**Kick-off: small tracked robot chassis with sprung road wheels**

Our customer is a consumer brand that sells hobby robot kits and has them made under contract. It wants a ready-built tracked base for beginners, who add their own controller and start driving the same evening. Plan for 50,000 a year. This is a cheap product: cost comes before looks, but it must work out of the box and survive careless hands.

What it must do:

- Carry 150 g of the owner's electronics, with places to screw them down.
- Drive both ways and turn on the spot indoors, on hard floors and thin carpet.
- Run at no less than 0.15 m/s in normal use and no more than 0.4 m/s flat out at 6 V, so that a beginner can steer it.
- Climb a 20° ramp with its payload.
- Let each road wheel rise 6 mm over a cable or a door strip.
- Survive a hand pressing the hull flat to the floor with 80 N, spread evenly.

What it must fit:

- Ordinary AA cells (IEC R6, at most 14.5 x 50.5 mm), giving 6 V. They are changed from outside, and only with a tool.
- A 9 V adapter with a 3.5 x 1.3 mm barrel plug, for charging rechargeable cells in place. A reversed plug must do no harm.
- The owner's two-channel reversing driver, rated at 1.5 A a channel. Motor and supply leads end free for it. The supply needs an off switch.

Limits:

- At most 205 mm long, 110 mm wide and 60 mm high, loose leads aside.
- At most 320 g with cells.

It lives in dry rooms with dust and hair on the floor. The contract maker will assemble it by hand with ordinary screwdrivers and soldering irons, so it should go together from finished sub-assemblies. Processes and suppliers are open.

---

**What the brief comes down to**

I budget 258 g with cells. Adding up the pieces gives about 286 g, still to be weighed, so I work with that. With 150 g of payload it makes 436 g, or 4.3 N.

- Ramp: 4.3 × sin 20° = 1.5 N, or 0.75 N a track, before running losses.
- Turning on the spot: with a friction of 1, 105 mm of track on the floor and tracks 81 mm apart, each track needs 4.3 × 105 / (4 × 81) = 1.4 N.
- Hand load: (80 + 4.3) / 8 = 10.5 N a wheel.

**1. Cells low and lengthwise, motors above them**

Four AA cells give 6 V. Laid crosswise, they would make the chassis about 105 mm wide, which is allowed, but four rows need four springs. Two rows of two need two springs and four contact plates. The rows lie in a bay 108 mm long and 29.8 mm wide, which opens through the belly. A door with a front tongue and one screw closes it.

**2. Motors lengthwise, with a crown gear**

A 130-size motor is cheap and stalls at 0.8 A, well inside the driver's 1.5 A. Its shaft is 38 mm long. Two motors end to end across the hull need 76 mm, and even a chassis 110 mm wide would leave only about 69 mm inside. One behind the other they would fit, but the front one would need a longer gear train and a case of its own. So both lie lengthwise, and a crown gear turns the drive through a right angle.

**3. Three gear stages, 48:1**

The stages are 8:24, 8:32 and 8:32. The motor's free speed of 11,500 rpm becomes 240 rpm, and twelve links of 5.76 mm a turn give 0.28 m/s. Leaving out one 4:1 stage would give 1.1 m/s, far too fast.

With 65 % efficiency, stall torque at the sprocket is 0.0032 × 48 × 0.65 = 0.10 N m, or 9.1 N at the 11 mm pitch radius. At rated motor torque it is 2.8 N, twice what a spin needs.

The 2.5 mm output shaft overhangs its bearing by up to 16 mm. At stall, with the track's tension, about 12 N bends it to 12 × 16 / 1.53 = 125 MPa. That is easy for bolt steel.

**4. One drive unit for both sides**

Both units use the same pieces and are not mirrored; only the output gear's place on its shaft differs. The shaft can leave through either half of the case, so one case tool and one lid tool serve both sides. The price is that the units stand off-centre, at y -18 and +12. A 6.5 mm notch in each side wall takes the sprocket's hub, so a finished unit drops in from above and is held by two screws.

**5. Each wheel on its own sprung arm**

A flexing plastic arm would save the spring, but it would creep under its constant preload. I use a rigid acetal arm, 16 mm long, with a torsion spring of 0.7 mm wire hidden in its hub. It swings 26° between moulded stops, from 14° below level to 12° above, so the wheel rises 16 × (sin 14° + sin 12°) = 7.2 mm.

The spring is wound 18° at rest. I expect 0.6 N at the hanging wheel and 1.7 N at full bump, both to be measured. Eight wheels would hold 4.8 N, but the track's tension of about 1.3 N lifts each of the four end wheels by 1.3 × sin 38° = 0.8 N. That leaves 1.6 N against a weight of 4.3 N. Over the full travel the springs gain 8 × 1.1 = 8.8 N and the slackening track gives back its 3.2 N, so the chassis sinks by about 7.2 × (4.3 - 1.6) / 12 = 1.6 mm. Stronger springs must be worked out.

Under the hand load the arms reach their upper stops. On paper the belly is then still 0.8 mm off the floor, but play in the pivots and twist in the arms may use that up, and the floor then takes the rest. The worst stresses I find are:

- stub root on the hull, 5.4 mm thick: about 10 MPa;
- wheel axle: 10.5 × 7.45 / 9.6 = 8 MPa;
- arm link, 7.6 x 1.9 mm, in twist: 10.5 × 10.75 / 7.7 = 15 MPa.

**6. A rubber loop that is its own tensioner**

A linked track needs 132 links and their pins, and an adjuster. A one-piece loop, moulded 2 % short, needs neither. Its 7.6 mm of stretch is about what the path loses when all four arms of a side rise. Lugs in the middle run in grooves of every wheel and keep the track on. Sprocket teeth reach 1.5 mm in between the connectors at its edges.

**7. Power, charging and leads**

- A resettable fuse (holds 1.35 A, trips at 2.7 A) joins the two cell rows and guards against shorts.
- A 3 A slide switch sits in a recess under the nose, with its knob 0.5 mm inside the belly's plane.
- A 22 ohm resistor and a diode follow the charging socket: (9 - 0.8 - 5.6) / 22 = 0.12 A into nearly full cells. The diode blocks a reversed plug.
- Each motor has a capacitor across its tags and a taped pair of leads that ends free. Two supply tails lie beside the battery box.

**How the pieces are made**

At 50,000 a year, with eight wheels in each, moulding tools pay throughout.

- Hull, door, gear cases, wheels, idlers and sprockets: moulded ABS. The hull needs slides for its side stubs and charging port. The grooved wheels need split cavities.
- Arms, crown gears and output gears: moulded acetal. Motor pinions and cluster gears: moulded PA6. Nylon on acetal runs quietly with little grease.
- Tracks: natural rubber, moulded round a core.
- Contacts: stamped, nickel-plated steel. Springs: coiled wire. Output shafts: cold-formed and knurled wire.
- Bought: motors, gear pins, screws, switch, socket, fuse, resistor, diode and capacitors.

**Assembly and service**

Pinions, output gears, pins and sprockets need a small hand press, and the cell springs a crimping tool. So steps 1 and 2 and the crimping in step 3 are done by the suppliers of the drive units and minus contacts, and the contract maker gets both finished.

1. Press the pinions on the motors and the output gears on their shafts.
2. Press the pins into the case, lay in gears, shaft and motor, grease the gears and bearings, and screw on the lid. Solder on the capacitor and the motor leads, and press on the sprocket.
3. Crimp the cell springs on the minus contacts. Push all four contacts into the bay, fold their tags over the deck, and solder the fuse. Screw in the switch and socket.
4. Put each spring on its arm and push the arm home. A ramp on the hull winds the spring on the way. Drive the pivot screw.
5. Screw on wheels and idlers.
6. Drop in the drive units, screw them down, and finish the wiring.
7. Stretch on the tracks, fit cells and door, and tape the leads.

For service, a track comes off by hand, and two screws then free a drive unit. On the right, the charging resistor and diode hang over the rear foot and must be unsoldered first.

**Check against the brief**

| Target | Verdict |
|---|---|
| 205 x 110 x 60 mm | Met: 185 long, 97.8 over the sprocket caps, 53 over the tallest post, which leaves 7 for the adapter plate and its screws |
| 320 g with cells | To be weighed: 286 g by estimate with alkaline cells of 23 g, but 286 + 4 × 7 = 314 g with rechargeable ones of about 30 g. That leaves 6 g for the adapter plate, charge controller and motor fuses named below; if they take more, the hull must be thinned |
| At most 0.4 m/s | Met: 0.28 m/s unloaded |
| At least 0.15 m/s | To be tested; 0.19 m/s at rated torque and 6 V, but 0.13 m/s on rechargeable cells at 4.8 V. If normal use comes near that torque, the gearing must be faster |
| 20° ramp, turning on the spot | Enough pull on paper; grip and track losses to be tested, driving both ways on hard floors and thin carpet |
| 6 mm wheel rise | Missed on paper: of the 7.2 mm between stops, sinking by about 1.6 mm under load leaves 5.6 mm. It needs the stronger springs; the ride over a strip is to be tested |
| 80 N hand load | To be tested; 15 MPa at worst in the parts worked out |
| 150 g payload | Carried, but places to screw it down are missed for most boards, which need the adapter plate named below |
| Driver, 1.5 A a channel | Met: 0.8 A at stall |
| Careless hands | Missed: a blocked motor may overheat without the fuse named below, and a hard press on one wheel may break its arm |
| Cells, tool-only access, off switch | Met: the largest cells take 29 of the bay's 29.8 mm across and 101 of its 108 mm along, a screw holds the door, and the 3 A switch carries 1.6 A at most |
| Charging, reversed plug | Reversed plug met, as the diode blocks 50 V and sees 9 + 5.6 = 14.6 V; charging missed, as it isn't safe without the controller named below |
| Dust and hair | To be tested; the gears are cased, but the wheels' bearings are open |
| Assembly with screwdrivers and soldering irons | Met at the contract maker: the drive units, with sprockets on, and the minus contacts, with springs on, are bought in finished, at a price still to be asked |
| Low cost | Not costed; tool and piece prices must be asked before release |

Weak spots, all still open. What they call for isn't in the model and must be worked out before release:

- The posts follow no standard board pattern and differ in height, so most owners will need an adapter plate. One with holes for common boards must come in the box; it costs a tool and part of the little weight that rechargeable cells leave. Until then, screwing down most boards is missed. Still to be worked out are the boards it takes, its spacers over the uneven posts and the way of the leads past it.
- Stall pull is several times the track's fitted tension, so the track may jump teeth when blocked. If a stall test shows it, the sprocket needs deeper teeth.
- The hand load must be shared. About 20 N on one wheel brings its link to 28 MPa in shear, close to acetal's limit. A careless hand can do that, so the link must be thicker.
- Nothing stops an owner from charging ordinary alkaline cells, which may burst. Nor does charging end by itself when the cells are full. A charge controller must see to both, measuring each cell by itself through an added contact between the two cells of each row, as four in series can hide an odd one. It has to be tested with a single alkaline cell among three rechargeable ones. Its circuit, its place in the hull and the added contacts are still to be worked out, so charging in place is missed.
- Both motors stalled draw 1.6 A, which may not trip the fuse. Cutting off a stall is left to the driver. Without that a blocked motor may overheat, so each needs its own resettable fuse, chosen by test to trip at stall but not in a spin, also on rechargeable cells, where a stall draws only 0.8 × 4.8 / 6 = 0.64 A. Until that fuse is found and has its place in the motor's leads, surviving careless hands is missed.
- Pivot friction and the tracks' rubber are the only damping, to be judged in the ride over a strip.

design.py (build123d, millimetres) builds the pieces and their assembly, and ends with product, the parts list, where each made piece names the folder of its shop programs. Its other words: bodies: what moves as one, the first standing still; joins: how the copies of a body hold; joints: a tree, each at 0 in the pose drawn; holds_by: the pair that keeps a setting, or hand, or load; flexible: thin and springy; stops: copies that meet at the end of a range; couples: gears, screws, belts and cables; springs: their two ends; cables: drawn only; order: each copy with the way it comes from, and how far; show: about six seconds of the product at work; set: formed after fitting; in_place: wound, tied or threaded where it sits; yearly: how many are made in a year; spec: the ratings, loads, sizes and flows of such a product; turn: leaves its place by turning; drives: what moves each axis; tools: tool points with their payload. Part 1 of 2:

FILE: design.py
"""Small tracked robot chassis: a moulded tub, two gearmotors, eight sprung road wheels and two rubber tracks."""

import functools
import math

from build123d import *

# The nose points to +x; the right side is -y.

RIGHT, LEFT = -1, 1
SIDES = (RIGHT, LEFT)
DRAFT = 0.6
LEAN = math.tan(math.radians(DRAFT))
PLAY = 0.2  # on the diameter of moulded running fits
END_PLAY = 0.15
LEAD_IN = 0.3
UP = (Align.CENTER, Align.CENTER, Align.MIN)

# Screws
SCREW_D, PILOT_D, CLEAR_D, PILOT_DEPTH = 2, 1.6, 2.3, 6.6
SCREW_L, FLANGE_D, FLANGE_T, HEAD_D, WASHER_HEAD_H, PAN_HEAD_H = 6, 5.8, 0.5, 3.8, 1.6, 1.65
CASE_SCREW_L, SWITCH_SCREW_L = 8, 5
BOSS_D = 4.2

# Tub
WALL = 1.5
TUB_Y, KEEL_Y = 30, 26
BELLY, STEP, RIM, TAIL_RIM, TAIL_WALL_Z = 8, 25, 47, 46, 39
FLOOR = BELLY + WALL
NOSE, BROW_X, CHIN, CHIN_R = (85.5, 37), 70.5, (79, 22.5), 9
BELLY_FRONT, BELLY_REAR = 59, -73
TAIL_KNEE, TAIL_FOOT, TAIL_TOP, TAIL_BROW_X = (-78, 18.5), (-96.4, 30), (-96.6, 41), -94
NOTCH_W, NOTCH_Z, NOTCH_EDGE = 6.5, 26.8, 0.8
HOLLOW_POSTS, HOLLOW_POST_D, HOLLOW_POST_Z = [(66, 0), (-84, 0)], 9, 38
HOLLOW_BORE_D, HOLLOW_WEB_Z, HOLLOW_HOLE_D, HOLLOW_RIB_Z = 6.2, 33.5, 2.6, 28
MAST = (23.5, -18.3, 53)
MAST_RIB_Z, MAST_RIB_TOP, MAST_RIB_FOOT = 46.5, 7.6, 14.5
POSTS = [MAST, (-12, -20.5, 50), (-12, 9.5, 50), (54, 14, 37)]
POST_HOLE_DEPTH, POST_CORE_D, POST_CORE_L = 12, 2, 24
GUSSET_X, GUSSET_Z = 56.5, 36
TIE_X, RIB_T = (35, -3, -40), 1.2
DECK_DOME, DECK_PIN, DECK_PIN_Z, DECK_RIB_Y = (34.5, -8.5), (-3, -9), 40, (-13, -5, 3)

# Running gear
TRACK_Y = 40.5
WHEEL_D, WHEEL_W, WHEEL_PITCH, WHEELS = 22.4, 14.6, 35, 4
GROOVE_W, GROOVE_D = 3.2, 15
DISH_D, DISH_DEPTH, DISH_STEP_D, HUB_RING_D, HUB_D, HUB_TOP = 19.4, 4.5, 20.6, 8.6, 6.5, 5.3
BOLTS, BOLT_CIRCLE_D = 12, 16.4
AXLE_D = 4.4
IDLER_X, SPROCKET_X, END_Z = 76, -73.6, 30
TEETH, ROOT_D, TIP_LAND, FLANK_H, GULLET_NICK_D = 12, 19.6, 0.5, 1.2, 0.9
IDLER_TIP_D, IDLER_FLANK = 23, 30
SPROCKET_TIP_D, SPROCKET_FLANK = 23.8, 18  # 1.5 into the connectors on 1.4 of width, with flanks inside rubber's friction angle
DISC_IN, DISC_OUT, DRUM_D = 6.1, 7.7, 14
RING_IN, RING_OUT = 1.4, 2.7
CAP_D, CAP_H, RECESS_D, DIMPLE_CIRCLE_D = 10.4, 0.4, 7, 13.4
SPROCKET_HUB_D, SPROCKET_HUB_Y = 5.4, 26.5

# Track, 65 Shore A; heights are measured outward from the pitch line
LINKS, PITCH_R, BOW_R = 66, 11, 2000
# The loop is moulded 7.6 shorter than its path of 380, which is what full bump of all four arms gives back, and is stretched on with about 1.3 N.
# It is drawn at its moulded length, so it lies into the end wheels by what it is stretched
STRETCH = 0.02
BAND_IN, BAND_OUT, BAND_W, TRACK_W = -0.6, 0.6, 11.8, 16
PAD_L, PAD_W, PAD_GAP, PAD_TOP = 3.9, 4.8, 1.1, 1.6
SLOT_W, SLOT_L, SLOT_AT = 1.1, 4.2, 2.85
CONNECTOR_L, CONNECTOR_H, CONNECTOR_W, CONNECTOR_AT, CONNECTOR_MID = 4.2, 1.6, 2.3, 6.35, 0.2
TRACK_PIN_D, TRACK_PIN_AT, BRIDGE_L, BRIDGE_W = 1, 1.35, 3, 1.3
GUIDE_FOOT, GUIDE_TIP, GUIDE_H, GUIDE_W = 2.8, 1.4, 2, 2.4

# Suspension
ARM_L, DROOP, SWING = 16, 14, 26
FIRST_PIVOT_X = 38  # the rearmost wheel stays clear of the sprocket's teeth at full bump
PIVOT_D, PIVOT_L, PIVOT_TIP_D = 5.4, 2.7, 4.2
ARM_W, ARM_IN, ARM_OUT = 7.6, 2.8, 4.7
ARM_SEAT = 4.05  # the pivot screw is sunk, so that the track passes the rearmost head by 0.7 at full bump
SLEEVE_D, HOOD_IN, HOOD_OUT, HOOD_FROM, HOOD_TO = 7.3, 5, 5.85, -8, 188
TAB_AT, TAB_HALF, TAB_R, TAB_H, LUG_IN, LUG_OUT, LUG_ARC, LUG_H = 72, 12, 7.4, 2.4, 6.15, 7.7, 22, 2.3
BUMP_LUG_OUT, PIVOT_RIB_FOOT, PIVOT_RIB_TOP, PIVOT_BOSS_W, PIVOT_BOSS_T = 9, 5, 0.5, 5.2, 1.8
WIRE_D, COIL_R, COILS, COIL_PITCH, COIL_START, PRELOAD = 0.7, 4.4, 2, 0.8, 0.6, 18  # the coil stays free of its sleeve at full bump
LEG_AT, HULL_LEG, ARM_LEG, PEG_D, PEG_H, PEG_AT, FORK_GAP = -85, 7.5, 9, 1.8, 1.6, 7.6, 1
RAMP_AT, RAMP_W, RAMP_SEAT, RAMP_RUN, RAMP_RISE, RAMP_LAND = 4.2, 1.4, 1.1, 2.5, 3.4, 0.5
WHEEL_Z = WHEEL_D / 2 + PAD_TOP - BAND_IN
PIVOT_Z = WHEEL_Z + ARM_L * math.sin(math.radians(DROOP))
PIVOT_X = [FIRST_PIVOT_X - k * WHEEL_PITCH for k in range(WHEELS)]
WHEEL_X = [x + ARM_L * math.cos(math.radians(DROOP)) for x in PIVOT_X]
PIVOT_END_Y = KEEL_Y + ARM_SEAT + END_PLAY
AXLE_END_Y = TRACK_Y + HUB_TOP + END_PLAY

# Motor: 130 frame (FA-130 outline), with a boss on its end bell and a shaft of 38 that shows at both ends
MOTOR_D, MOTOR_FLATS, MOTOR_L, MOTOR_BOSS_D, MOTOR_BOSS_H = 20.4, 15.4, 25.1, 6.15, 1.6
MOTOR_SHAFT_D, MOTOR_SHAFT_L, MOTOR_SHAFT_BACK, MOTOR_TAIL_D, MOTOR_TAIL_H = 2, 9.4, 3.5, 10, 2.3
TAG_BACK, TAG_APART, TAG_W, TAG_T, TAG_TIP = 23.4, 8, 1.8, 0.4, 10.1

# Drive unit; in its own frame the output shaft is the z axis, y is up and the seam is z = 0
UNIT_Y = {RIGHT: -18, LEFT: 12}
CASE_WALL, CASE_DEPTH, LID_DEPTH, CASE_EDGE_R = 1.2, 9, 4.5, 0.7
MOTOR_FACE, MOTOR_UP, MOTOR_GAP = 28, 10, 0.1
END_CAP_D, END_CAP_HOLE_D = MOTOR_TAIL_D + 2 * (MOTOR_GAP + CASE_WALL), 3
CROWN_AT, CROWN_LOBE_R, GEAR_LOBE_R = (16.2, MOTOR_UP), 8.3, 10
CASE_SCREWS, SCREW_RING_D, SCREW_SEAT, SPIGOT_D, SPIGOT_H = [(24.6, 19), (-5, 10.8), (24.6, 1)], 6, 2.6, 3.5, 0.8
CASE_WEBS = [(-20, 7.7), (-40, CASE_DEPTH), (20, 7.7)]  # bearing and depth of the web behind each screw's boss
CROWN_ROOM_D = 14.4  # the crown's rim runs clear of the wall through its bearing's play
VENT_AT, VENT_L, VENT_W = (39, 12.3), 8, 3.6
FOOT_X, FOOT_UP, FOOT_T, FOOT_W = (60.2, -13.7), 1.5, 2, 8
BEARING_D, BEARING_H = 5.5, 3.4  # greased plain bearings, under 1 MPa at 0.03 m/s
MODULE, PRESSURE, SHIFT, BACKLASH = 0.5, 20, 0.4, 0.08
DEDENDUM, DEEP_DEDENDUM = 1.3, 1.4  # in modules; all stages are cut deep, so that they mesh through the bearings' play
PINION_TEETH, CROWN_TEETH, GEAR_TEETH = 8, 24, 32  # 48 : 1
PINION_TIP_R, GEAR_TIP_R, PINION_L, PINION_AT = 2.6, 8.4, 4.4, 21.2
CROWN_IN, CROWN_OUT, CROWN_TIP, CROWN_ROOT, CROWN_BACK = 5.8, 6.8, -1.65, -2.85, -4.05  # contact ratio 1.2, and 1.04 with all play against it
THRUST_D, THRUST_H, THRUST_GAP = 2.9, 0.25, 0.03  # the crown's teeth are placed from the hub that their own force seats on the case
CLUSTER_FACE, OUTPUT_FACE, OUTPUT_HUB_D, OUTPUT_HUB_END, CROWN_HUB_D = 2.8, 4, 5, -4.1, 3.35
GATE_POCKET_L, GATE_POCKET_W, GATE_SINK = 3, 1.6, 0.5  # the gears' gates are sunk below their thrust faces
PIN_D, PIN_L, PIN_END, PIN_BOSS_D, GEAR_BORE = 1.5, 16, -10.5, 4, 1.65
PIN_PRESS, PIN_PLAY, PIN_FLOOR, PIN_VENT_D = 0.01, 0.05, 0.9, 1  # the pins are pressed into the case and slip into the lid
SHAFT_D, SHAFT_L, SHAFT_END_Y, KNURL_L, PRESS = 2.5, 40, 45.5, 7, 0.04
STACK_LOW, STACK_HIGH = CASE_WALL - CASE_DEPTH + END_PLAY, LID_DEPTH - CASE_WALL - END_PLAY
CENTRES = MODULE * (PINION_TEETH + GEAR_TEETH) / 2
SPUR_RATIO, CROWN_RATIO = GEAR_TEETH / PINION_TEETH, CROWN_TEETH / PINION_TEETH
OUTPUT_TO_CLUSTER = math.degrees(math.atan2(CROWN_AT[1], CROWN_AT[0]) + math.acos(math.hypot(*CROWN_AT) / 2 / CENTRES))
CLUSTER_AT = (CENTRES * math.cos(math.radians(OUTPUT_TO_CLUSTER)), CENTRES * math.sin(math.radians(OUTPUT_TO_CLUSTER)))
FEET = [(SPROCKET_X + x, UNIT_Y[side] + FOOT_W / 2) for side in SIDES for x in FOOT_X]

# Battery bay: four AA cells (IEC R6, 14.5 x 50.5 at most), two by two
CELL_D, CELL_L, CELL_Y, CELL_Z = 14.3, 50.3, 7.4, 17.3
BAY_FRONT, BAY_REAR, BAY_Y, BAY_TOP = 47.3, -60.7, 14.9, 24.8
DECK = BAY_TOP + WALL
REBATE, DOOR_GAP, DOOR_EAR_W, DOOR_SCREW_X, DOOR_SEAT_Z, DOOR_BOSS_Z = 1.2, 0.2, 9.4, -67, 11.6, 18
DOOR_TAB_W, DOOR_TAB_L, DOOR_TAB_TOP = 6.4, 3.8, 11
DOOR_RIB_END, DOOR_RIBS = 7, [(0, 14), (1 - BAY_Y, 12.5), (BAY_Y - 1, 12.5)]
PLATE_T, PLATE_W, PLATE_LOW, PLATE_HIGH, PLATE_R = 0.5, 10.4, 11.3, 24.7, 0.6
PLATE_TAG_W, PLATE_HOLE_D, PLATE_SLOT, PLATE_LIP = 3, 1.2, 0.7, 1
FOLD_R, FOLD_REACH, FOLD_HOLE_AT, RIDGE_Z = 0.5, 5.4, 3.9, DECK + 1  # each tag is folded over a ridge, which holds its solder clear of the deck
FOLD_Z = RIDGE_Z + PLATE_T
CELL_RAMP_OUT, CELL_RAMP_ANGLE, LIP_FOOT = 1.9, 30, 14.6  # ramps beside the plates lead a cell's shoulder over the lips
NUB_D, NUB_H, COLLAR_BORE, COLLAR_H = 4, 1, 4, 1
CELL_SPRING_D, CELL_SPRING_WIRE, CELL_SPRING_COILS, CELL_SPRING_FREE = 5.7, 0.6, 4, 9.5
CELL_SPRING_L = BAY_FRONT - BAY_REAR - 2 * (CELL_L + PLATE_T) - NUB_H
BAY_ENDS = [(BAY_FRONT, -1), (BAY_REAR, 1)]
FUSE_BODY, FUSE_PITCH, FUSE_LEAD_D, FUSE_REACH, FUSE_LIFT = (10, 8.9, 3), 5.1, 0.5, 5.5, 0.8  # radial fuse RUEF135

# Slide switch of the 3 A size, and charging socket DC-002
SWITCH_X, SWITCH_Y, SWITCH_Z, SWITCH_BODY = 55, -2, 15.5, (6.6, 13, 6.5)
SWITCH_EARS, SWITCH_EAR_W, SWITCH_PLATE_T = 19, 5.6, 0.5
KNOB, KNOB_L, KNOB_TRAVEL, SWITCH_PIN_PITCH, SWITCH_PIN_L = 3, 7, 3, 4.7, 3.5
WELL_REAR, WELL_FRONT, WELL_Y, WELL_TOP = 53, 59.8, 12.5, 10.8  # room for a fingertip round the knob
SOCKET_BODY, SOCKET_X, SOCKET_Y, SOCKET_Z, PORT_D = (11, 5, 7), -95.2, 7.5, 31.5, 4.6
SOCKET_SCREW = (-91.7, 2.9)
SOCKET_TAG, SOCKET_TAG_AT, SOCKET_TAG_Y = (1.8, 0.4, 3), 8.9, 1.4
RESISTOR_D, RESISTOR_L, RESISTOR_AT, DIODE_D, DIODE_L, AXIAL_LEAD_D, AXIAL_LEG, SOLDER = 4, 11, (-4.7, -5.6, 0), 2.7, 5.2, 0.8, 1.5, 1.4

# Leads
LEAD_D, SUPPLY_D, TAPE_L, TAPE_T = 1.3, 1.6, 18, 0.5
TAPE_FROM = {RIGHT: (17.5, -21.5, 55.5), LEFT: (18.5, 18.5, 51.8)}
TAPE_WAY = {RIGHT: (1, -0.02, -0.03), LEFT: (1, 0.25, 0)}
TAPE_ROLL = {RIGHT: 60, LEFT: 10}


def polar(r, angle, about=(0, 0)):
    return about[0] + r * math.cos(math.radians(angle)), about[1] + r * math.sin(math.radians(angle))


def bearing(a, b):
    return math.degrees(math.atan2(b[1] - a[1], b[0] - a[0]))


def outboard(side, x, y, z, turn=0):
    """A place on one side of the hull, with its z axis pointing outward; turn lifts its x axis."""
    return Location((x, side * y, z), (-90 * side, 0, 0)) * Rotation(0, 0, -side * turn)


def downward(x, y, z):
    return Location((x, y, z), (180, 0, 0))


def boss(place, d, h, mode=Mode.ADD):
    """A drafted boss or core pin, d across at its tip."""
    with Locations(place):
        Cone(d / 2 + h * LEAN, d / 2, h, align=UP, mode=mode)


def peg(place, d, h, mode=Mode.ADD):
    with Locations(place):
        Cylinder(d / 2, h, align=UP, mode=mode)


def bore(place, d, depth):
    peg(place, d, depth, Mode.SUBTRACT)


def lead_in(place, d, size=LEAD_IN):
    """Chamfers the mouth of a hole that runs along the place's z axis."""
    with Locations(place):
        Cone(d / 2 + size, d / 2 - size, 2 * size, align=UP, mode=Mode.SUBTRACT)


def journal(place, d, length):
    """A drafted stub with a chamfer at its root and its end."""
    boss(place, d, length - LEAD_IN)
    root = d / 2 + (length - LEAD_IN) * LEAN
    with Locations(place):
        Cone(root + LEAD_IN, root - LEAD_IN, 2 * LEAD_IN, align=UP)
    with Locations(place * Location((0, 0, length - LEAD_IN))):
        Cone(d / 2, d / 2 - LEAD_IN, LEAD_IN, align=UP)


def stub(place, d, length):
    """A stub axle with a pilot hole for its screw."""
    journal(place, d, length)
    bore(place * downward(0, 0, length), PILOT_D, PILOT_DEPTH)
    lead_in(place * downward(0, 0, length), PILOT_D, 0.2)


def pad(x, y, z0, z1, foot, top=None, mode=Mode.ADD):
    """A block or rib from z0 to z1 that narrows from foot (length, width) to top, or else by the draft."""
    h = abs(z1 - z0)
    top = top or (foot[0] - 2 * h * LEAN, foot[1] - 2 * h * LEAN)
    with Locations(Location((x, y, z0), (math.copysign(90, z1 - z0), 0, 0))):
        Wedge(foot[0], h, foot[1], (foot[0] - top[0]) / 2, (foot[1] - top[1]) / 2, (foot[0] + top[0]) / 2, (foot[1] + top[1]) / 2,
              align=(Align.CENTER, Align.MIN, Align.CENTER), mode=mode)


def block(x0, x1, y0, y1, z0, z1, mode=Mode.ADD):
    with Locations(((x0 + x1) / 2, (y0 + y1) / 2, (z0 + z1) / 2)):
        Box(abs(x1 - x0), abs(y1 - y0), abs(z1 - z0), mode=mode)


def outline(points, plane=Plane.XY, inset=0):
    with BuildSketch(plane) as sketch:
        with BuildLine():
            Polyline(*points, close=True)
        make_face()
        if inset:
            offset(amount=-inset, kind=Kind.INTERSECTION)
    return sketch.sketch


def turned(profile, mode=Mode.ADD):
    """Revolves (radius, z) points about z."""
    revolve(outline(profile, Plane.XZ), Axis.Z, mode=mode)


def sector(plane, r0, r1, a0, a1):
    with BuildSketch(plane) as sketch:
        with BuildLine():
            for r in (r0, r1):
                ThreePointArc(polar(r, a0), polar(r, (a0 + a1) / 2), polar(r, a1))
            for a in (a0, a1):
                Line(polar(r0, a), polar(r1, a))
        make_face()
    return sketch.sketch


def beside_leg(leg_at, along, out):
    """A point along a spring leg, out from its middle; along is negative for the leg that enters the coil."""
    return polar(along, leg_at + 90, polar(COIL_R + out, leg_at))


def wire_between(a, b, d):
    a, b = Vector(a), Vector(b)
    peg(Plane(a, z_dir=b - a).location, d, (b - a).length)


# ---------------------------------------------------------------- hull

SKY = 70
RIM_LINE = [(TAIL_TOP[0] - 5, TAIL_TOP[1]), TAIL_TOP, (TAIL_BROW_X, TAIL_RIM), (SPROCKET_X, TAIL_RIM), (SPROCKET_X, RIM), (BROW_X, RIM),
            (2 * NOSE[0] - BROW_X, 2 * NOSE[1] - RIM)]


def keel_line(inset=0):
    """The tub from the side, with nose and tail plates run on upward."""
    rise = lambda a, b: (a[0] + (b[0] - a[0]) * (SKY - a[1]) / (b[1] - a[1]), SKY)
    with BuildSketch(Plane.XZ) as side:
        add(outline([rise(TAIL_FOOT, TAIL_TOP), TAIL_FOOT, TAIL_KNEE, (BELLY_REAR, BELLY), (BELLY_FRONT, BELLY), CHIN, rise(CHIN, NOSE)], inset=inset))
        fillet(side.vertices().sort_by_distance(CHIN)[0], CHIN_R - inset)
    return side.sketch


@functools.cache
def tub(inset=0):
    """The solid tub, or what lies inset inside its skin; the inner walls have draft."""
    lean, step = LEAN * bool(inset), STEP + inset
    half = [(KEEL_Y - inset - step * lean, 0), (KEEL_Y - inset, step), (TUB_Y - inset, step + (TUB_Y - KEEL_Y) * LEAN), (TUB_Y - inset + (SKY - step) * lean, SKY)]
    with BuildPart() as part:
        extrude(keel_line(inset), 2 * TUB_Y, both=True)
        extrude(outline(half + [(-y, z) for y, z in reversed(half)], Plane.YZ), 120, both=True, mode=Mode.INTERSECT)
    return part.part


def above_rim(drop=0):
    return outline([(x, z - drop) for x, z in RIM_LINE] + [(120, SKY + 5), (RIM_LINE[0][0], SKY + 5)], Plane.XZ)


def bay(grow, z0, mode):
    """The battery bay's room, grown on all sides, from z0 up."""
    top = (BAY_FRONT - BAY_REAR + 2 * grow, 2 * (BAY_Y + grow))
    flare = 2 * (BAY_TOP + grow - z0) * LEAN
    pad((BAY_FRONT + BAY_REAR) / 2, 0, z0, BAY_TOP + grow, (top[0] + flare, top[1] + flare), top, mode)


def door_outline(gap):
    with BuildSketch(Plane.XY.offset(BELLY)) as sketch:
        with Locations(((BAY_FRONT + BAY_REAR - REBATE) / 2, 0)):
            Rectangle(BAY_FRONT - BAY_REAR + REBATE - 2 * gap, 2 * (BAY_Y + REBATE - gap))
        with Locations((BAY_REAR, 0)):
            SlotCenterToCenter(2 * (BAY_REAR - DOOR_SCREW_X), DOOR_EAR_W - 2 * gap)
        with Locations((BAY_FRONT, 0)):
            Rectangle(2 * (WALL + DOOR_GAP - 1.5 * gap), DOOR_TAB_W + 2 * (DOOR_GAP - gap))
    return sketch.sketch


def post_core(x, y, top):
    """Foot and length of the pin that cores a post from below."""
    foot = BAY_TOP if abs(y) < BAY_Y and BAY_REAR < x < BAY_FRONT else BELLY
    return foot, min(POST_CORE_L, top - POST_HOLE_DEPTH - WALL - foot)


def gusset(x, side, y_wall, foot, top):
    """A drafted rib on a side wall; foot and top are the (y, z) of its free edge."""
    loft([outline([(x - t, side * y_wall), (x + t, side * y_wall), (x + t, side * y), (x - t, side * y)], Plane.XY.offset(z))
          for (y, z), t in ((foot, RIB_T / 2 + 0.1), (top, RIB_T / 2 - 0.08))], ruled=True)


def spring_ramp(side, x):
    """The seat of a spring's hull leg. Its ramp catches the free leg and winds it by the preload as the arm is pushed home."""
    seat, back = WIRE_D / 2, WIRE_D / 2 + RAMP_RUN + RAMP_LAND
    top = RAMP_SEAT + RAMP_RISE
    dx, dz = beside_leg(LEG_AT, -RAMP_AT, 0)
    across = Plane(outboard(side, x + dx, KEEL_Y, PIVOT_Z + dz, LEG_AT)).x_dir
    plane = Plane((x + dx, side * KEEL_Y, PIVOT_Z + dz), x_dir=across, z_dir=across.cross(Vector(0, side, 0)))
    extrude(outline([(seat, -0.2), (back + 0.05, -0.2), (back, top), (back - RAMP_LAND, top), (seat, RAMP_SEAT)], plane), RAMP_W / 2, both=True)


def bay_rib(end, way, y0, y1, out, foot, land):
    """A rib that hangs from the deck on an end wall of the bay; its lower end is a ramp, which starts land from the wall at the height foot."""
    knee = foot + (out - land) / math.tan(math.radians(CELL_RAMP_ANGLE))
    levels = ((foot, land, 0), (knee, out, 0.02), (DECK - 0.5, out + 0.12, 0.12))
    loft([outline([(end - way, y0 - grow), (end + way * x, y0 - grow), (end + way * x, y1 + grow), (end - way, y1 + grow)], Plane.XY.offset(z))
          for z, x, grow in levels], ruled=True)


def make_hull():
    with BuildPart() as hull:
        add(tub())
        add(tub(WALL), mode=Mode.SUBTRACT)
        extrude(above_rim(), 2 * TUB_Y, both=True, mode=Mode.SUBTRACT)
        block(TAIL_TOP[0], TAIL_BROW_X - 0.5, WALL - TUB_Y - 0.1, TUB_Y - WALL + 0.1, TAIL_WALL_Z, RIM, Mode.SUBTRACT)
        block(SPROCKET_X - NOTCH_W / 2, SPROCKET_X + NOTCH_W / 2, -2 * TUB_Y, 2 * TUB_Y, NOTCH_Z, SKY, Mode.SUBTRACT)
        for way, top in ((1, RIM), (-1, TAIL_RIM)):
            x = SPROCKET_X + way * NOTCH_W / 2
            extrude(outline([(x, top - NOTCH_EDGE), (x + way * NOTCH_EDGE, top), (x, top)], Plane.XZ), 2 * TUB_Y, both=True, mode=Mode.SUBTRACT)

        # Battery box, its collar and ties, and the details of its deck
        bay(WALL, BELLY, Mode.ADD)
        block(BAY_REAR - REBATE - WALL, BAY_FRONT, -BAY_Y - REBATE - WALL, BAY_Y + REBATE + WALL, BELLY, FLOOR + WALL)
        for x in TIE_X:
            pad(x, 0, BELLY, BAY_TOP - 1, (RIB_T + 0.2, 2 * KEEL_Y - WALL))
        boss((DOOR_SCREW_X, 0, BELLY), DOOR_EAR_W + 2 * RIB_T, DOOR_SEAT_Z + WALL - BELLY)
        boss((DOOR_SCREW_X, 0, DOOR_SEAT_Z), BOSS_D, DOOR_BOSS_Z - DOOR_SEAT_Z)
        with Locations((*DECK_DOME, DECK - 1)):
            Sphere(2.6)
        boss((*DECK_PIN, BAY_TOP), 2, DECK_PIN_Z - BAY_TOP)
        for y in DECK_RIB_Y:
            block(DECK_PIN[0] - 6, DECK_PIN[0] + 0.5, y - RIB_T / 2, y + RIB_T / 2, BAY_TOP, DECK + 2.5)

        # Posts for a deck and for the owner's boards
        for x, y in HOLLOW_POSTS:
            boss((x, y, BELLY), HOLLOW_POST_D, HOLLOW_POST_Z - BELLY)
        pad(*HOLLOW_POSTS[0], BELLY, HOLLOW_RIB_Z, (RIB_T + 0.2, HOLLOW_POST_D + 8), (RIB_T - 0.25, HOLLOW_POST_D + 5))
        for x, y, top in POSTS:
            boss((x, y, BELLY), BOSS_D, top - BELLY)
        x, y, _ = POSTS[1]
        pad(x, (y - BAY_Y) / 2, BELLY, DECK - 0.5, (BOSS_D - 1.6, -y - BAY_Y))
        pad(MAST[0], -BAY_Y - WALL - 0.4, BELLY, MAST_RIB_Z, (MAST_RIB_FOOT, RIB_T + 0.6), (MAST_RIB_TOP, RIB_T - 0.25))
        for side in SIDES:
            gusset(GUSSET_X, side, TUB_Y - 1, (KEEL_Y - 1, STEP + 1), (KEEL_Y + 0.8, GUSSET_Z))

        # Bosses and ribs behind the pivots; the first has a tie beside it
        for side in SIDES:
            for x in PIVOT_X:
                pad(x, side * (KEEL_Y - WALL - PIVOT_BOSS_T / 2 + 0.25), FLOOR - 0.5, PIVOT_Z + PIVOT_D / 2, (PIVOT_BOSS_W, PIVOT_BOSS_T + 0.5))
            for x in PIVOT_X[1:]:
                gusset(x, side, KEEL_Y - 0.5, (KEEL_Y - WALL - PIVOT_RIB_FOOT, FLOOR - 0.5), (KEEL_Y - WALL - PIVOT_RIB_TOP, STEP))

        # Seats of the drive units, the switch and the socket
        for x, y in FEET:
            boss((x, y, BELLY), BOSS_D, END_Z + FOOT_UP - BELLY)
        for side in SIDES:
            boss((SWITCH_X, SWITCH_Y + side * SWITCH_EARS / 2, BELLY), BOSS_D, SWITCH_Z - BELLY)
        block(WELL_REAR - RIB_T, WELL_FRONT + 2, SWITCH_Y - WELL_Y - WALL, SWITCH_Y + WELL_Y + WALL, BELLY, WELL_TOP + WALL)
        length, width, height = SOCKET_BODY
        boss((*SOCKET_SCREW, STEP), BOSS_D, SOCKET_Z + height - STEP)
        pad(SOCKET_X + length / 2 - 1, SOCKET_Y, TAIL_KNEE[1], SOCKET_Z, (length, RIB_T + 0.3))
        pad(SOCKET_X + length / 2 - 2, SOCKET_Y + (width + RIB_T) / 2 + 0.2, TAIL_KNEE[1], SOCKET_Z + 4, (length - 2, RIB_T + 0.2))
        pad(SOCKET_X + length + RIB_T / 2 + 0.2, SOCKET_Y - width / 2, TAIL_KNEE[1], SOCKET_Z + 4, (RIB_T + 0.2, width - 0.6))
        pad(SOCKET_SCREW[0] + 1, SOCKET_SCREW[1] - 0.4, TAIL_KNEE[1], SOCKET_Z + 4, (length - 1, BOSS_D - 1.6))
        extrude(keel_line(), 2 * TUB_Y, both=True, mode=Mode.INTERSECT)
        block(SOCKET_X, SOCKET_X + length + 0.1, SOCKET_Y - width / 2 - 0.05, SOCKET_Y + width / 2 + 0.1, SOCKET_Z, RIM, Mode.SUBTRACT)
        bore(Location((SOCKET_X + 0.5, SOCKET_Y, SOCKET_Z + height / 2), (0, -90, 0)), PORT_D, 4)
        pad(SWITCH_X, SWITCH_Y, 0, SWITCH_Z, (KNOB + 0.8, KNOB + KNOB_TRAVEL + 1), (KNOB + 0.8, KNOB + KNOB_TRAVEL + 1), Mode.SUBTRACT)
        block(WELL_REAR, WELL_FRONT, SWITCH_Y - WELL_Y, SWITCH_Y + WELL_Y, 0, WELL_TOP, Mode.SUBTRACT)

        # Battery bay with the slots of its contacts and the door's rebate
        bay(0, BELLY, Mode.SUBTRACT)
        pad((BAY_FRONT + BAY_REAR) / 2, 0, DECK - 0.5, BAY_TOP - 4, (BAY_FRONT - BAY_REAR - 20, RIB_T))
        outer, inner = CELL_Y + PLATE_W / 2, CELL_Y - PLATE_W / 2
        for end, way in BAY_ENDS:
            for y0, y1, foot in ((-BAY_Y - 0.5, -outer - 0.25, FLOOR), (outer + 0.25, BAY_Y + 0.5, FLOOR), (0.25 - inner, inner - 0.25, DOOR_TAB_TOP + 2 * DOOR_GAP)):
                bay_rib(end, way, y0, y1, CELL_RAMP_OUT, foot, 0.1)
            for y0, y1 in ((-BAY_Y - 0.4, PLATE_LIP - outer), (outer - PLATE_LIP, BAY_Y + 0.4), (-inner - PLATE_LIP, inner + PLATE_LIP)):
                bay_rib(end, way, y0, y1, PLATE_SLOT + PLATE_LIP, LIP_FOOT, PLATE_SLOT + 0.5)
            for y in (-CELL_Y, CELL_Y):
                block(end, end + way * PLATE_SLOT, y - PLATE_W / 2 - 0.1, y + PLATE_W / 2 + 0.1, BELLY, BAY_TOP, Mode.SUBTRACT)
                block(end, end + way, y - PLATE_TAG_W / 2 - 0.2, y + PLATE_TAG_W / 2 + 0.2, BAY_TOP - 1, DECK + 1, Mode.SUBTRACT)
                ridge = end + way * (PLATE_T + FOLD_R)
                block(ridge, ridge + way * RIB_T, y - PLATE_TAG_W / 2 - 0.2, y + PLATE_TAG_W / 2 + 0.2, DECK, RIDGE_Z)
        block(BAY_FRONT - 1, BAY_FRONT + WALL + DOOR_GAP, -DOOR_TAB_W / 2 - DOOR_GAP, DOOR_TAB_W / 2 + DOOR_GAP, BELLY, DOOR_TAB_TOP + DOOR_GAP, Mode.SUBTRACT)
        extrude(door_outline(0), WALL, mode=Mode.SUBTRACT)
        boss((DOOR_SCREW_X, 0, BELLY), DOOR_EAR_W - 2 * DOOR_GAP, DOOR_SEAT_Z - BELLY, Mode.SUBTRACT)
        bore((DOOR_SCREW_X, 0, DOOR_SEAT_Z), PILOT_D, DOOR_BOSS_Z - DOOR_SEAT_Z)

        # Holes in the posts and seats
        for x, y in HOLLOW_POSTS:
            boss((x, y, BELLY), HOLLOW_BORE_D, HOLLOW_WEB_Z - BELLY, Mode.SUBTRACT)
            boss(downward(x, y, HOLLOW_POST_Z), HOLLOW_BORE_D, HOLLOW_POST_Z - HOLLOW_WEB_Z - WALL, Mode.SUBTRACT)
            bore((x, y, HOLLOW_WEB_Z), HOLLOW_HOLE_D, WALL)
        for x, y, top in POSTS:
            boss(downward(x, y, top), PILOT_D, POST_HOLE_DEPTH, Mode.SUBTRACT)
            foot, length = post_core(x, y, top)
            boss((x, y, foot), POST_CORE_D, length, Mode.SUBTRACT)
        for x, y in FEET:
            bore(downward(x, y, END_Z + FOOT_UP), PILOT_D, SCREW_L - FOOT_T + 1)
        for side in SIDES:
            bore(downward(SWITCH_X, SWITCH_Y + side * SWITCH_EARS / 2, SWITCH_Z), PILOT_D, SWITCH_SCREW_L + 0.5)
        bore(downward(*SOCKET_SCREW, SOCKET_Z + height), PILOT_D, SCREW_L + 0.7)

        # Stubs for the arms and idlers, with the arms' stops and spring seats; the bump stop runs up into the step
        for side in SIDES:
            for x in PIVOT_X:
                wall = outboard(side, x, KEEL_Y, PIVOT_Z)
                journal(wall, PIVOT_D, PIVOT_L)
                stub(wall, PIVOT_TIP_D, PIVOT_END_Y - KEEL_Y)
                for a0, a1, r in ((-TAB_HALF - LUG_ARC, -TAB_HALF, LUG_OUT), (SWING + TAB_HALF, SWING + TAB_HALF + LUG_ARC, BUMP_LUG_OUT)):
                    extrude(sector(Plane(wall), LUG_IN, r, -side * (TAB_AT - DROOP + a0), -side * (TAB_AT - DROOP + a1)), LUG_H, dir=(0, side, 0))
                spring_ramp(side, x)
            wall = outboard(side, IDLER_X, TUB_Y, END_Z)
            shoulder = TRACK_Y - DISC_OUT - END_PLAY
            peg(wall, HUB_D, shoulder - TUB_Y)
            stub(outboard(side, IDLER_X, shoulder, END_Z), AXLE_D, AXLE_END_Y - shoulder)
            boss(wall * downward(0, 0, AXLE_END_Y - TUB_Y), PILOT_D - 0.2, AXLE_END_Y - TUB_Y, Mode.SUBTRACT)
    return hull.part


def make_battery_door():
    with BuildPart() as door:
        extrude(door_outline(DOOR_GAP), WALL)
        half = DOOR_TAB_W / 2
        block(BAY_FRONT - 2, BAY_FRONT + WALL - 0.1, -half, half, FLOOR, DOOR_TAB_TOP)
        block(BAY_FRONT, BAY_FRONT + DOOR_TAB_L, -half, half, FLOOR + 0.1, DOOR_TAB_TOP)
        block(BAY_REAR + DOOR_GAP, BAY_REAR + DOOR_GAP + RIB_T, -half, half, FLOOR, DOOR_TAB_TOP)
        for side in SIDES:
            block(BAY_REAR + DOOR_RIB_END, BAY_FRONT - DOOR_RIB_END, side * CELL_Y - RIB_T / 2, side * CELL_Y + RIB_T / 2, FLOOR, CELL_Z - CELL_D / 2)
        for y, top in DOOR_RIBS:
            pad((BAY_FRONT + BAY_REAR) / 2, y, FLOOR, top, (BAY_FRONT - BAY_REAR - 2 * DOOR_RIB_END, RIB_T - 0.2))
        peg((DOOR_SCREW_X, 0, FLOOR), DOOR_EAR_W - 4 * DOOR_GAP, DOOR_SEAT_Z - FLOOR)
        bore((DOOR_SCREW_X, 0, BELLY), FLANGE_D + 0.5, DOOR_SEAT_Z - WALL - BELLY)
        bore((DOOR_SCREW_X, 0, BELLY), CLEAR_D, DOOR_SEAT_Z)
    return door.part


def flat_tag(reach):
    """How far above the cells' level a point of the folded tag lies before folding."""
    return RIDGE_Z - FOLD_R - CELL_Z + math.pi / 2 * (FOLD_R + PLATE_T / 2) + reach - PLATE_T - FOLD_R


def contact_plate(folded):
    """A plate with its origin on the cells' level. Its shoulders stop under the deck, and its tag is pushed through and folded over."""
    with BuildSketch() as blank:
        with Locations((0, (PLATE_LOW + PLATE_HIGH) / 2 - CELL_Z)):
            Rectangle(PLATE_W, PLATE_HIGH - PLATE_LOW)
        Rectangle(PLATE_TAG_W, flat_tag(FOLD_REACH), align=(Align.CENTER, Align.MIN))
        fillet(blank.vertices(), PLATE_R)
        with Locations((0, flat_tag(FOLD_HOLE_AT))):
            Circle(PLATE_HOLE_D / 2, mode=Mode.SUBTRACT)
    extrude(blank.sketch, PLATE_T)
    if folded:
        knee, centre = RIDGE_Z - FOLD_R - CELL_Z, PLATE_T + FOLD_R
        split(bisect_by=Plane((0, knee, 0), z_dir=(0, -1, 0)))
        extrude(sector(Plane.YZ.shift_origin((0, knee, centre)), FOLD_R, centre, -90, 0), PLATE_TAG_W / 2, both=True)
        with BuildSketch(Plane((0, RIDGE_Z - CELL_Z, 0), x_dir=(-1, 0, 0), z_dir=(0, 1, 0))) as tag:
            with Locations((0, centre)):
                Rectangle(PLATE_TAG_W, FOLD_REACH - centre, align=(Align.CENTER, Align.MIN))
            fillet(tag.vertices().group_by(Axis.Y)[-1], PLATE_R)
            with Locations((0, FOLD_HOLE_AT)):
                Circle(PLATE_HOLE_D / 2, mode=Mode.SUBTRACT)
        extrude(tag.sketch, PLATE_T)


def plus_contact(folded):  # rigid: the spring at the row's other end gives the contact force
    with BuildPart() as plate:
        contact_plate(folded)
        for z, mode in ((PLATE_T, Mode.ADD), (0, Mode.SUBTRACT)):
            with Locations((0, 0, z)):
                Cone(NUB_D / 2 + NUB_H, NUB_D / 2, NUB_H, align=UP, mode=mode)
    return plate.part


def minus_contact(folded):  # the collar is flared over its spring's end coil, and drawn straight
    with BuildPart() as plate:
        contact_plate(folded)
        peg((0, 0, PLATE_T), COLLAR_BORE + PLATE_T, COLLAR_H)
        bore((0, 0, 0), COLLAR_BORE, PLATE_T + COLLAR_H)
    return plate.part


def make_plus_contact():
    return plus_contact(folded=True)


def make_minus_contact():
    return minus_contact(folded=True)


def make_cell_spring():  # presses with 10 N
    with BuildPart() as spring:
        peg((0, 0, 0), CELL_SPRING_D, CELL_SPRING_L)
        bore((0, 0, 0), CELL_SPRING_D - 2 * CELL_SPRING_WIRE, CELL_SPRING_L)
    return spring.part


# ---------------------------------------------------------------- running gear

def axle_bore(z_in):
    """The (radius, z) points of a bore that runs on a drafted stub axle, from its outer end to z_in."""
    r = (AXLE_D + PLAY) / 2
    wide = r + (HUB_TOP - z_in) * LEAN
    return [(r, HUB_TOP), (wide, z_in + LEAD_IN), (wide + LEAD_IN, z_in)]


def make_road_wheel():
    r, w, g, dish, hub = WHEEL_D / 2, WHEEL_W / 2, GROOVE_W / 2, DISH_D / 2, HUB_D / 2
    web, drum = w - DISH_DEPTH, GROOVE_D / 2 - RIB_T
    with BuildPart() as wheel:
        turned([*axle_bore(-w), (hub + 0.1, -w), (hub + 0.25, g), (drum - 0.1, g), (drum, -web), (dish - 0.1, -web), (dish, -w),
                (r - LEAD_IN, -w), (r, LEAD_IN - w), (r, -g - 0.1), (GROOVE_D / 2, 0.1 - g), (GROOVE_D / 2, g - 0.1), (r, g + 0.1), (r, w - LEAD_IN), (r - LEAD_IN, w),
                (DISH_STEP_D / 2, w), (DISH_STEP_D / 2 - 0.05, w - 0.6), (dish, w - 0.6), (dish - 0.1, web),
                (HUB_RING_D / 2 + 0.1, web), (HUB_RING_D / 2, web + 1.1), (hub, web + 1.1), (hub - 0.05, HUB_TOP)])
        with Locations((0, 0, web)):
            with PolarLocations(BOLT_CIRCLE_D / 2, BOLTS):
                Cone(0.6, 0.45, 0.6, align=UP)
    return wheel.part


def toothed_disc(z, tip_d, flank):
    tip_r, foot_r = tip_d / 2, tip_d / 2 - FLANK_H
    tip, foot = math.degrees(TIP_LAND / tip_d), math.degrees((TIP_LAND / 2 + FLANK_H * math.tan(math.radians(flank))) / foot_r)
    with BuildSketch(Plane.XY.offset(z)) as disc:
        with BuildLine():
            for k in range(TEETH):
                a, b = 360 * k / TEETH, 360 * (k + 1) / TEETH
                Polyline(polar(foot_r, a - foot), polar(tip_r, a - tip), polar(tip_r, a + tip), polar(foot_r, a + foot))
                ThreePointArc(polar(foot_r, a + foot), polar(ROOT_D / 2, (a + b) / 2), polar(foot_r, b - foot))
        make_face()
        with PolarLocations(ROOT_D / 2 + 0.2, TEETH, 180 / TEETH):
            Circle(GULLET_NICK_D / 2, mode=Mode.SUBTRACT)
    return disc.sketch


def toothed_drum(tip_d, flank):
    """What idler and sprocket share: two toothed discs, and two rings that carry the track and guide its lugs."""
    drum, ring, cheek = DRUM_D / 2, PITCH_R + BAND_IN, ROOT_D / 2 - 0.4
    half = [(drum, RING_IN - 0.1), (ring, RING_IN + 0.1), (ring, RING_OUT - 0.1), (drum, RING_OUT + 0.1), (drum, DISC_IN - 0.15), (cheek, DISC_IN), (cheek, DISC_OUT), (0, DISC_OUT)]
    turned([(r, -z) for r, z in reversed(half)] + half)
    for z in (-DISC_OUT, DISC_IN):
        extrude(toothed_disc(z, tip_d, flank), DISC_OUT - DISC_IN, dir=(0, 0, 1))
    turned([(0, DISC_OUT), (CAP_D / 2, DISC_OUT), (CAP_D / 2 - 0.2, DISC_OUT + CAP_H), (0, DISC_OUT + CAP_H)])
    with Locations((0, 0, DISC_OUT - 0.3)):
        with PolarLocations(DIMPLE_CIRCLE_D / 2, TEETH, 180 / TEETH):
            Cone(0.25, 0.45, 0.3, align=UP, mode=Mode.SUBTRACT)


def drum_pocket(hub, top):
    wide = DRUM_D / 2 - RIB_T + 0.1
    turned([(hub, -DISC_OUT), (wide, -DISC_OUT), (wide - 0.2, top), (hub + 0.2, top)], Mode.SUBTRACT)


def make_idler():
    with BuildPart() as idler:
        toothed_drum(IDLER_TIP_D, IDLER_FLANK)
        drum_pocket(HUB_D / 2 + 0.2, HUB_TOP - RIB_T)
        turned([(0, SKY), (RECESS_D / 2 + SKY * LEAN, SKY), (RECESS_D / 2, HUB_TOP), *axle_bore(-DISC_OUT), (0, -DISC_OUT)], Mode.SUBTRACT)
    return idler.part


def make_sprocket():
    end, seat, face = SPROCKET_HUB_Y - TRACK_Y, SHAFT_END_Y - TRACK_Y, DISC_OUT + CAP_H
    tight, easy = (SHAFT_D - PRESS) / 2, (SHAFT_D + PLAY) / 2
    with BuildPart() as sprocket:
        toothed_drum(SPROCKET_TIP_D, SPROCKET_FLANK)
        drum_pocket(SPROCKET_HUB_D / 2, DISC_IN - 0.4)
        boss(downward(0, 0, -DISC_OUT), SPROCKET_HUB_D - 0.15, -DISC_OUT - end)
        turned([(0, seat), (tight, seat), (tight, seat - KNURL_L - 1), (easy, seat - KNURL_L - 1.5), (easy + 0.12, end + LEAD_IN), (easy + 0.12 + LEAD_IN, end), (0, end)], Mode.SUBTRACT)
        turned([(0, face), (2.3, face), (1.9, face + 0.3), (0, face + 0.3)])
        with Locations((0, 0, face - 0.5)):
            with PolarLocations(3.6, 8):
                Cone(0.5, 0.75, 0.5, align=UP, mode=Mode.SUBTRACT)
    return sprocket.part

def swing_arm():
    """The right arm: the pivot is the z axis, the hull's wall z = 0."""
    shoulder, end = TRACK_Y - WHEEL_W / 2 - END_PLAY - KEEL_Y, AXLE_END_Y - KEEL_Y
    hole, tip, step = (PIVOT_D + PLAY) / 2, (PIVOT_TIP_D + PLAY) / 2, PIVOT_L + END_PLAY
    with BuildPart() as arm:
        hood = [(HOOD_IN + 0.05, END_PLAY), (HOOD_OUT - 0.05, END_PLAY), (HOOD_OUT, ARM_IN), (HOOD_IN, ARM_IN)]
        revolve(outline(hood, Plane.XZ.rotated((0, 0, HOOD_FROM))), Axis.Z, HOOD_TO - HOOD_FROM)
        extrude(sector(Plane.XY.offset(ARM_IN), HOOD_OUT - 0.5, TAB_R, TAB_AT - TAB_HALF, TAB_AT + TAB_HALF), TAB_H, dir=(0, 0, -1))
        turned([(0, END_PLAY), (SLEEVE_D / 2 - 0.2, END_PLAY), (SLEEVE_D / 2 - 0.03, END_PLAY + LEAD_IN), (SLEEVE_D / 2, ARM_IN), (HOOD_OUT, ARM_IN), (HOOD_OUT - 0.05, ARM_IN + 0.7), (ARM_W / 2 + 0.2, ARM_OUT), (0, ARM_OUT)])
        with BuildSketch(Plane.XY.offset(ARM_IN)):
            with Locations((ARM_L / 2, 0)):
                SlotCenterToCenter(ARM_L, ARM_W)
        extrude(amount=ARM_OUT - ARM_IN, taper=1)
        peg((ARM_L, 0, ARM_OUT), HUB_D, shoulder - ARM_OUT)
        stub(Location((ARM_L, 0, shoulder)), AXLE_D, end - shoulder)
        # The spring is put on the sleeve first; a fork takes its arm leg and so sets where the other leg meets the hull's ramp
        for out in ((WIRE_D + PEG_D) / 2, (WIRE_D - PEG_D) / 2 - FORK_GAP):
            prong = downward(*beside_leg(LEG_AT + DROOP, PEG_AT, out), ARM_IN)
            peg(prong, PEG_D, PEG_H - 2 * LEAD_IN)
            with Locations(prong * Location((0, 0, PEG_H - 2 * LEAD_IN))):
                Cone(PEG_D / 2, PEG_D / 2 - LEAD_IN, 2 * LEAD_IN, align=UP)
        recess = FLANGE_D / 2 + END_PLAY
        turned([(0, 0), (hole + step * LEAN + 0.4, 0), (hole + step * LEAN, 0.4), (hole, step), (tip + 0.2, step), (tip + 0.02, step + 0.2), (tip, ARM_SEAT),
                (recess, ARM_SEAT), (recess + 0.05, ARM_OUT), (0, ARM_OUT)], Mode.SUBTRACT)
        boss((ARM_L, 0, ARM_IN), POST_CORE_D, end - PILOT_DEPTH - RIB_T - ARM_IN, Mode.SUBTRACT)
    return arm.part


def mirrored(shape):
    with BuildPart() as other:
        add(mirror(shape, Plane.XZ, mode=Mode.PRIVATE))
    return other.part


def make_right_arm():
    return swing_arm()


def make_left_arm():
    return mirrored(swing_arm())


def arm_spring_points(side):
    """Tip of the hull's leg, start and end of the coil, and tip of the arm's leg."""
    start, top = polar(COIL_R, LEG_AT), COIL_START + COILS * COIL_PITCH
    points = [(*polar(-HULL_LEG, LEG_AT + 90, start), COIL_START), (*start, COIL_START), (*start, top), (*polar(ARM_LEG, LEG_AT + 90, start), top)]
    return [Vector(x, -side * y, z) for x, y, z in points]


def arm_spring(side):  # a torsion spring that the load winds tighter: 0.6 N at the wheel hanging, 1.7 N at full bump
    tip, start, end, other = arm_spring_points(side)
    with BuildPart() as spring:
        turned([(COIL_R + r * WIRE_D / 2, z) for r, z in ((-1, start.Z - WIRE_D / 2), (1, start.Z - WIRE_D / 2), (1, end.Z + WIRE_D / 2), (-1, end.Z + WIRE_D / 2))])
        for a, b in ((start, tip), (end, other)):
            wire_between(a, b, WIRE_D - 0.02)
    return spring.part


def make_right_arm_spring():
    return arm_spring(RIGHT)


def make_left_arm_spring():
    return arm_spring(LEFT)


def fitted_arcs():
    """The pitch line round the wheels: arcs as (centre, radius, from, to), anticlockwise as seen from the right; straights join them."""
    idler, sprocket, first, last = (IDLER_X, END_Z), (SPROCKET_X, END_Z), (WHEEL_X[0], WHEEL_Z), (WHEEL_X[-1], WHEEL_Z)
    r = WHEEL_D / 2 - BAND_IN
    bow = math.degrees(math.asin((IDLER_X - SPROCKET_X) / 2 / (BOW_R - PITCH_R)))
    rear = bearing(sprocket, last) + 360 - math.degrees(math.acos((PITCH_R - r) / math.dist(sprocket, last)))
    front = bearing(first, idler) - math.degrees(math.acos((r - PITCH_R) / math.dist(first, idler)))
    return [(idler, PITCH_R, front, 90 - bow), (polar(PITCH_R - BOW_R, 90 - bow, idler), BOW_R, 90 - bow, 90 + bow),
            (sprocket, PITCH_R, 90 + bow, rear), (last, r, rear, 270), (first, r, -90, front)]


def as_moulded(*sizes):
    return tuple(size * (1 - STRETCH) for size in sizes)


def track_arcs():  # moulded in its running outline and not as a round hoop; the tension flattens its bends to 0.3
    """The pitch line of the loop as it leaves the mould."""
    return [(as_moulded(*centre), *as_moulded(r), a0, a1) for centre, r, a0, a1 in fitted_arcs()]


def track_loop(out):
    """The face inside the line that runs so far outside the pitch line."""
    arcs = [[polar(r + out, a, centre) for a in (a0, (a0 + a1) / 2, a1)] for centre, r, a0, a1 in track_arcs()]
    with BuildSketch() as loop:
        with BuildLine():
            for arc, following in zip(arcs, arcs[1:] + arcs[:1]):
                ThreePointArc(*arc)
                if math.dist(arc[2], following[0]) > 0.01:
                    Line(arc[2], following[0])
        make_face()
    return loop.sketch


@functools.cache
def track_places(phase):
    """A place for each link on the pitch line, y pointing outward: pads at phase 0, hinges at 0.5."""
    arcs, runs = track_arcs(), []
    for (centre, r, a0, a1), following in zip(arcs, arcs[1:] + arcs[:1]):
        runs.append((centre, r, a0, r * math.radians(a1 - a0), math.dist(polar(r, a1, centre), polar(following[1], following[2], following[0]))))
    pitch, places = sum(run[3] + run[4] for run in runs) / LINKS, []
    s = phase * pitch
    for centre, r, a0, curved, straight in runs:
        while s < curved + straight - 1e-6:
            angle = a0 + math.degrees(min(s, curved) / r)
            places.append(Location((*polar(max(s - curved, 0), angle + 90, polar(r, angle, centre)), 0), (0, 0, angle - 90)))
            s += pitch
        s -= curved + straight
    return places


def tooth_angle(x, toward):
    """The turn that puts a tooth of the end wheel at x beside a pad of the track."""
    nearest = min((place.position for place in track_places(0)), key=lambda p: math.dist((p.X, p.Y), (x + toward * PITCH_R, END_Z)))
    return bearing(as_moulded(x, END_Z), (nearest.X, nearest.Y))


def make_track():
    with BuildPart() as shoe:
        for side in SIDES:
            block(-PAD_L / 2, PAD_L / 2, 0, PAD_TOP, side * PAD_GAP / 2, side * (PAD_GAP / 2 + PAD_W))
        guide = [(-GUIDE_FOOT / 2, BAND_IN + 0.3), (-GUIDE_TIP / 2, BAND_IN - GUIDE_H), (GUIDE_TIP / 2, BAND_IN - GUIDE_H), (GUIDE_FOOT / 2, BAND_IN + 0.3)]
        extrude(outline(guide), GUIDE_W / 2, both=True)
    with BuildPart() as hinge:
        for side in SIDES:
            with BuildSketch(Plane.XY.offset(side * CONNECTOR_AT)):
                with Locations((0, CONNECTOR_MID)):
                    SlotOverall(CONNECTOR_L, CONNECTOR_H)
            extrude(amount=CONNECTOR_W / 2, both=True)
            with GridLocations(2 * TRACK_PIN_AT, 0, 2, 1):
                with Locations((0, CONNECTOR_MID, side * (TRACK_W / 2 - 0.5))):
                    Cylinder(TRACK_PIN_D / 2, 1)
        block(-BRIDGE_L / 2, BRIDGE_L / 2, 0.1, PAD_TOP - 0.3, -BRIDGE_W / 2, BRIDGE_W / 2)
    with BuildPart() as slots:
        with BuildSketch(Plane.XZ):
            with Locations((0, -SLOT_AT), (0, SLOT_AT)):
                SlotOverall(SLOT_L, SLOT_W, rotation=90)
        extrude(amount=1, both=True)
    with BuildPart() as track:
        extrude(track_loop(BAND_OUT), BAND_W / 2, both=True)
        extrude(track_loop(BAND_IN), BAND_W, both=True, mode=Mode.SUBTRACT)
        add([solid.moved(place) for place in track_places(0.5) for solid in slots.solids()], mode=Mode.SUBTRACT, clean=False)
        add([solid.moved(place) for phase, link in ((0, shoe), (0.5, hinge)) for place in track_places(phase) for solid in link.solids()], clean=False)
    return track.part


# ---------------------------------------------------------------- drive unit

def seam(way, x, y, z=0):
    """A place z from the seam, pointing into the half on that side."""
    return Location((x, y, way * z), (90 - 90 * way, 0, 0))


def case_body(way, depth, inset):
    """One half of a drive unit as a solid, or what lies inset inside its skin."""
    h, gap, motor_mid = depth - inset, MOTOR_GAP + CASE_WALL - inset, MOTOR_FACE + MOTOR_L / 2
    front = MOTOR_FACE - MOTOR_GAP - 0.1 - max(inset, CASE_WALL / 3)
    with BuildPart() as body:
        pad(motor_mid, MOTOR_UP, 0, way * (CASE_DEPTH - inset), (MOTOR_L + 2 * gap + 0.2, 2 * MOTOR_D))
        peg(Location((0, MOTOR_UP, 0), (0, 90, 0)), MOTOR_D + 2 * gap, 2 * motor_mid, Mode.INTERSECT)
        with BuildPart(mode=Mode.PRIVATE) as end_cap:
            peg(Location((motor_mid, MOTOR_UP, 0), (0, 90, 0)), END_CAP_D - 2 * inset, MOTOR_L)
            pad(motor_mid, MOTOR_UP, 0, way * CASE_DEPTH, (MOTOR_L + 2 * (gap + MOTOR_TAIL_H) + 0.2, MOTOR_D), mode=Mode.INTERSECT)
        add(end_cap.part)
        for at, r in (((0, 0), GEAR_LOBE_R), (CLUSTER_AT, GEAR_LOBE_R), (CROWN_AT, CROWN_LOBE_R)):
            with BuildPart(mode=Mode.PRIVATE) as lobe:
                boss(seam(way, *at), 2 * (r - inset - h * LEAN), h)
                if not inset:
                    fillet(lobe.faces().sort_by(Axis.Z)[-(way > 0)].edges(), CASE_EDGE_R)
            add(lobe.part)
        with BuildPart(mode=Mode.PRIVATE) as neck:
            pad((CROWN_AT[0] + front) / 2, MOTOR_UP, 0, way * h, (front - CROWN_AT[0], 2 * (CROWN_LOBE_R - inset - 0.1)))
            if not inset:
                fillet(neck.faces().sort_by(Axis.Z)[-(way > 0)].edges().filter_by(Axis.X), CASE_EDGE_R)
        add(neck.part)
        pad(CROWN_AT[0] / 2, MOTOR_UP - CROWN_LOBE_R / 2, 0, way * h, (CROWN_AT[0], CROWN_LOBE_R - 2 * inset - 0.2))
    return body.part


def case_half(way, depth, boss_d):
    """The shell of one half: way is -1 for the deep case and 1 for the lid."""
    add(case_body(way, depth, 0))
    for at in CASE_SCREWS:
        boss(seam(way, *at), boss_d, depth)
    add(case_body(way, depth, CASE_WALL), mode=Mode.SUBTRACT)
    for at in CASE_SCREWS:
        boss(seam(way, *at, depth) * downward(0, 0, 0), boss_d - 0.4, depth)
    bore(Location((MOTOR_FACE - 3, MOTOR_UP, 0), (0, 90, 0)), MOTOR_BOSS_D + 0.05, 4)
    bore(Location((MOTOR_FACE + MOTOR_L, MOTOR_UP, 0), (0, 90, 0)), END_CAP_HOLE_D, MOTOR_SHAFT_BACK + 1)
    with BuildSketch(Plane.XY.offset(way * CASE_DEPTH)) as vent:
        with Locations(VENT_AT):
            SlotOverall(VENT_L, VENT_W)
    extrude(vent.sketch, 2, both=True, mode=Mode.SUBTRACT)
    pin_end, seat, mouth = (PIN_END + PIN_L + END_PLAY, PIN_D + PIN_PLAY, 0.4) if way > 0 else (-PIN_END, PIN_D - PIN_PRESS, 0.2)
    for at in (CROWN_AT, CLUSTER_AT):
        boss(seam(way, *at, depth), PIN_BOSS_D, pin_end + PIN_FLOOR - depth)
        bore(seam(way, *at), seat, pin_end)
        bore(seam(way, *at), PIN_VENT_D, pin_end + PIN_FLOOR)
        lead_in(seam(way, *at, depth - CASE_WALL), seat, mouth)
    boss(seam(way, 0, 0, depth), BEARING_D, BEARING_H)
    bore(seam(way, 0, 0), SHAFT_D + PLAY, 2 * depth)
    lead_in(seam(way, 0, 0, depth - CASE_WALL), SHAFT_D + PLAY, 0.2)
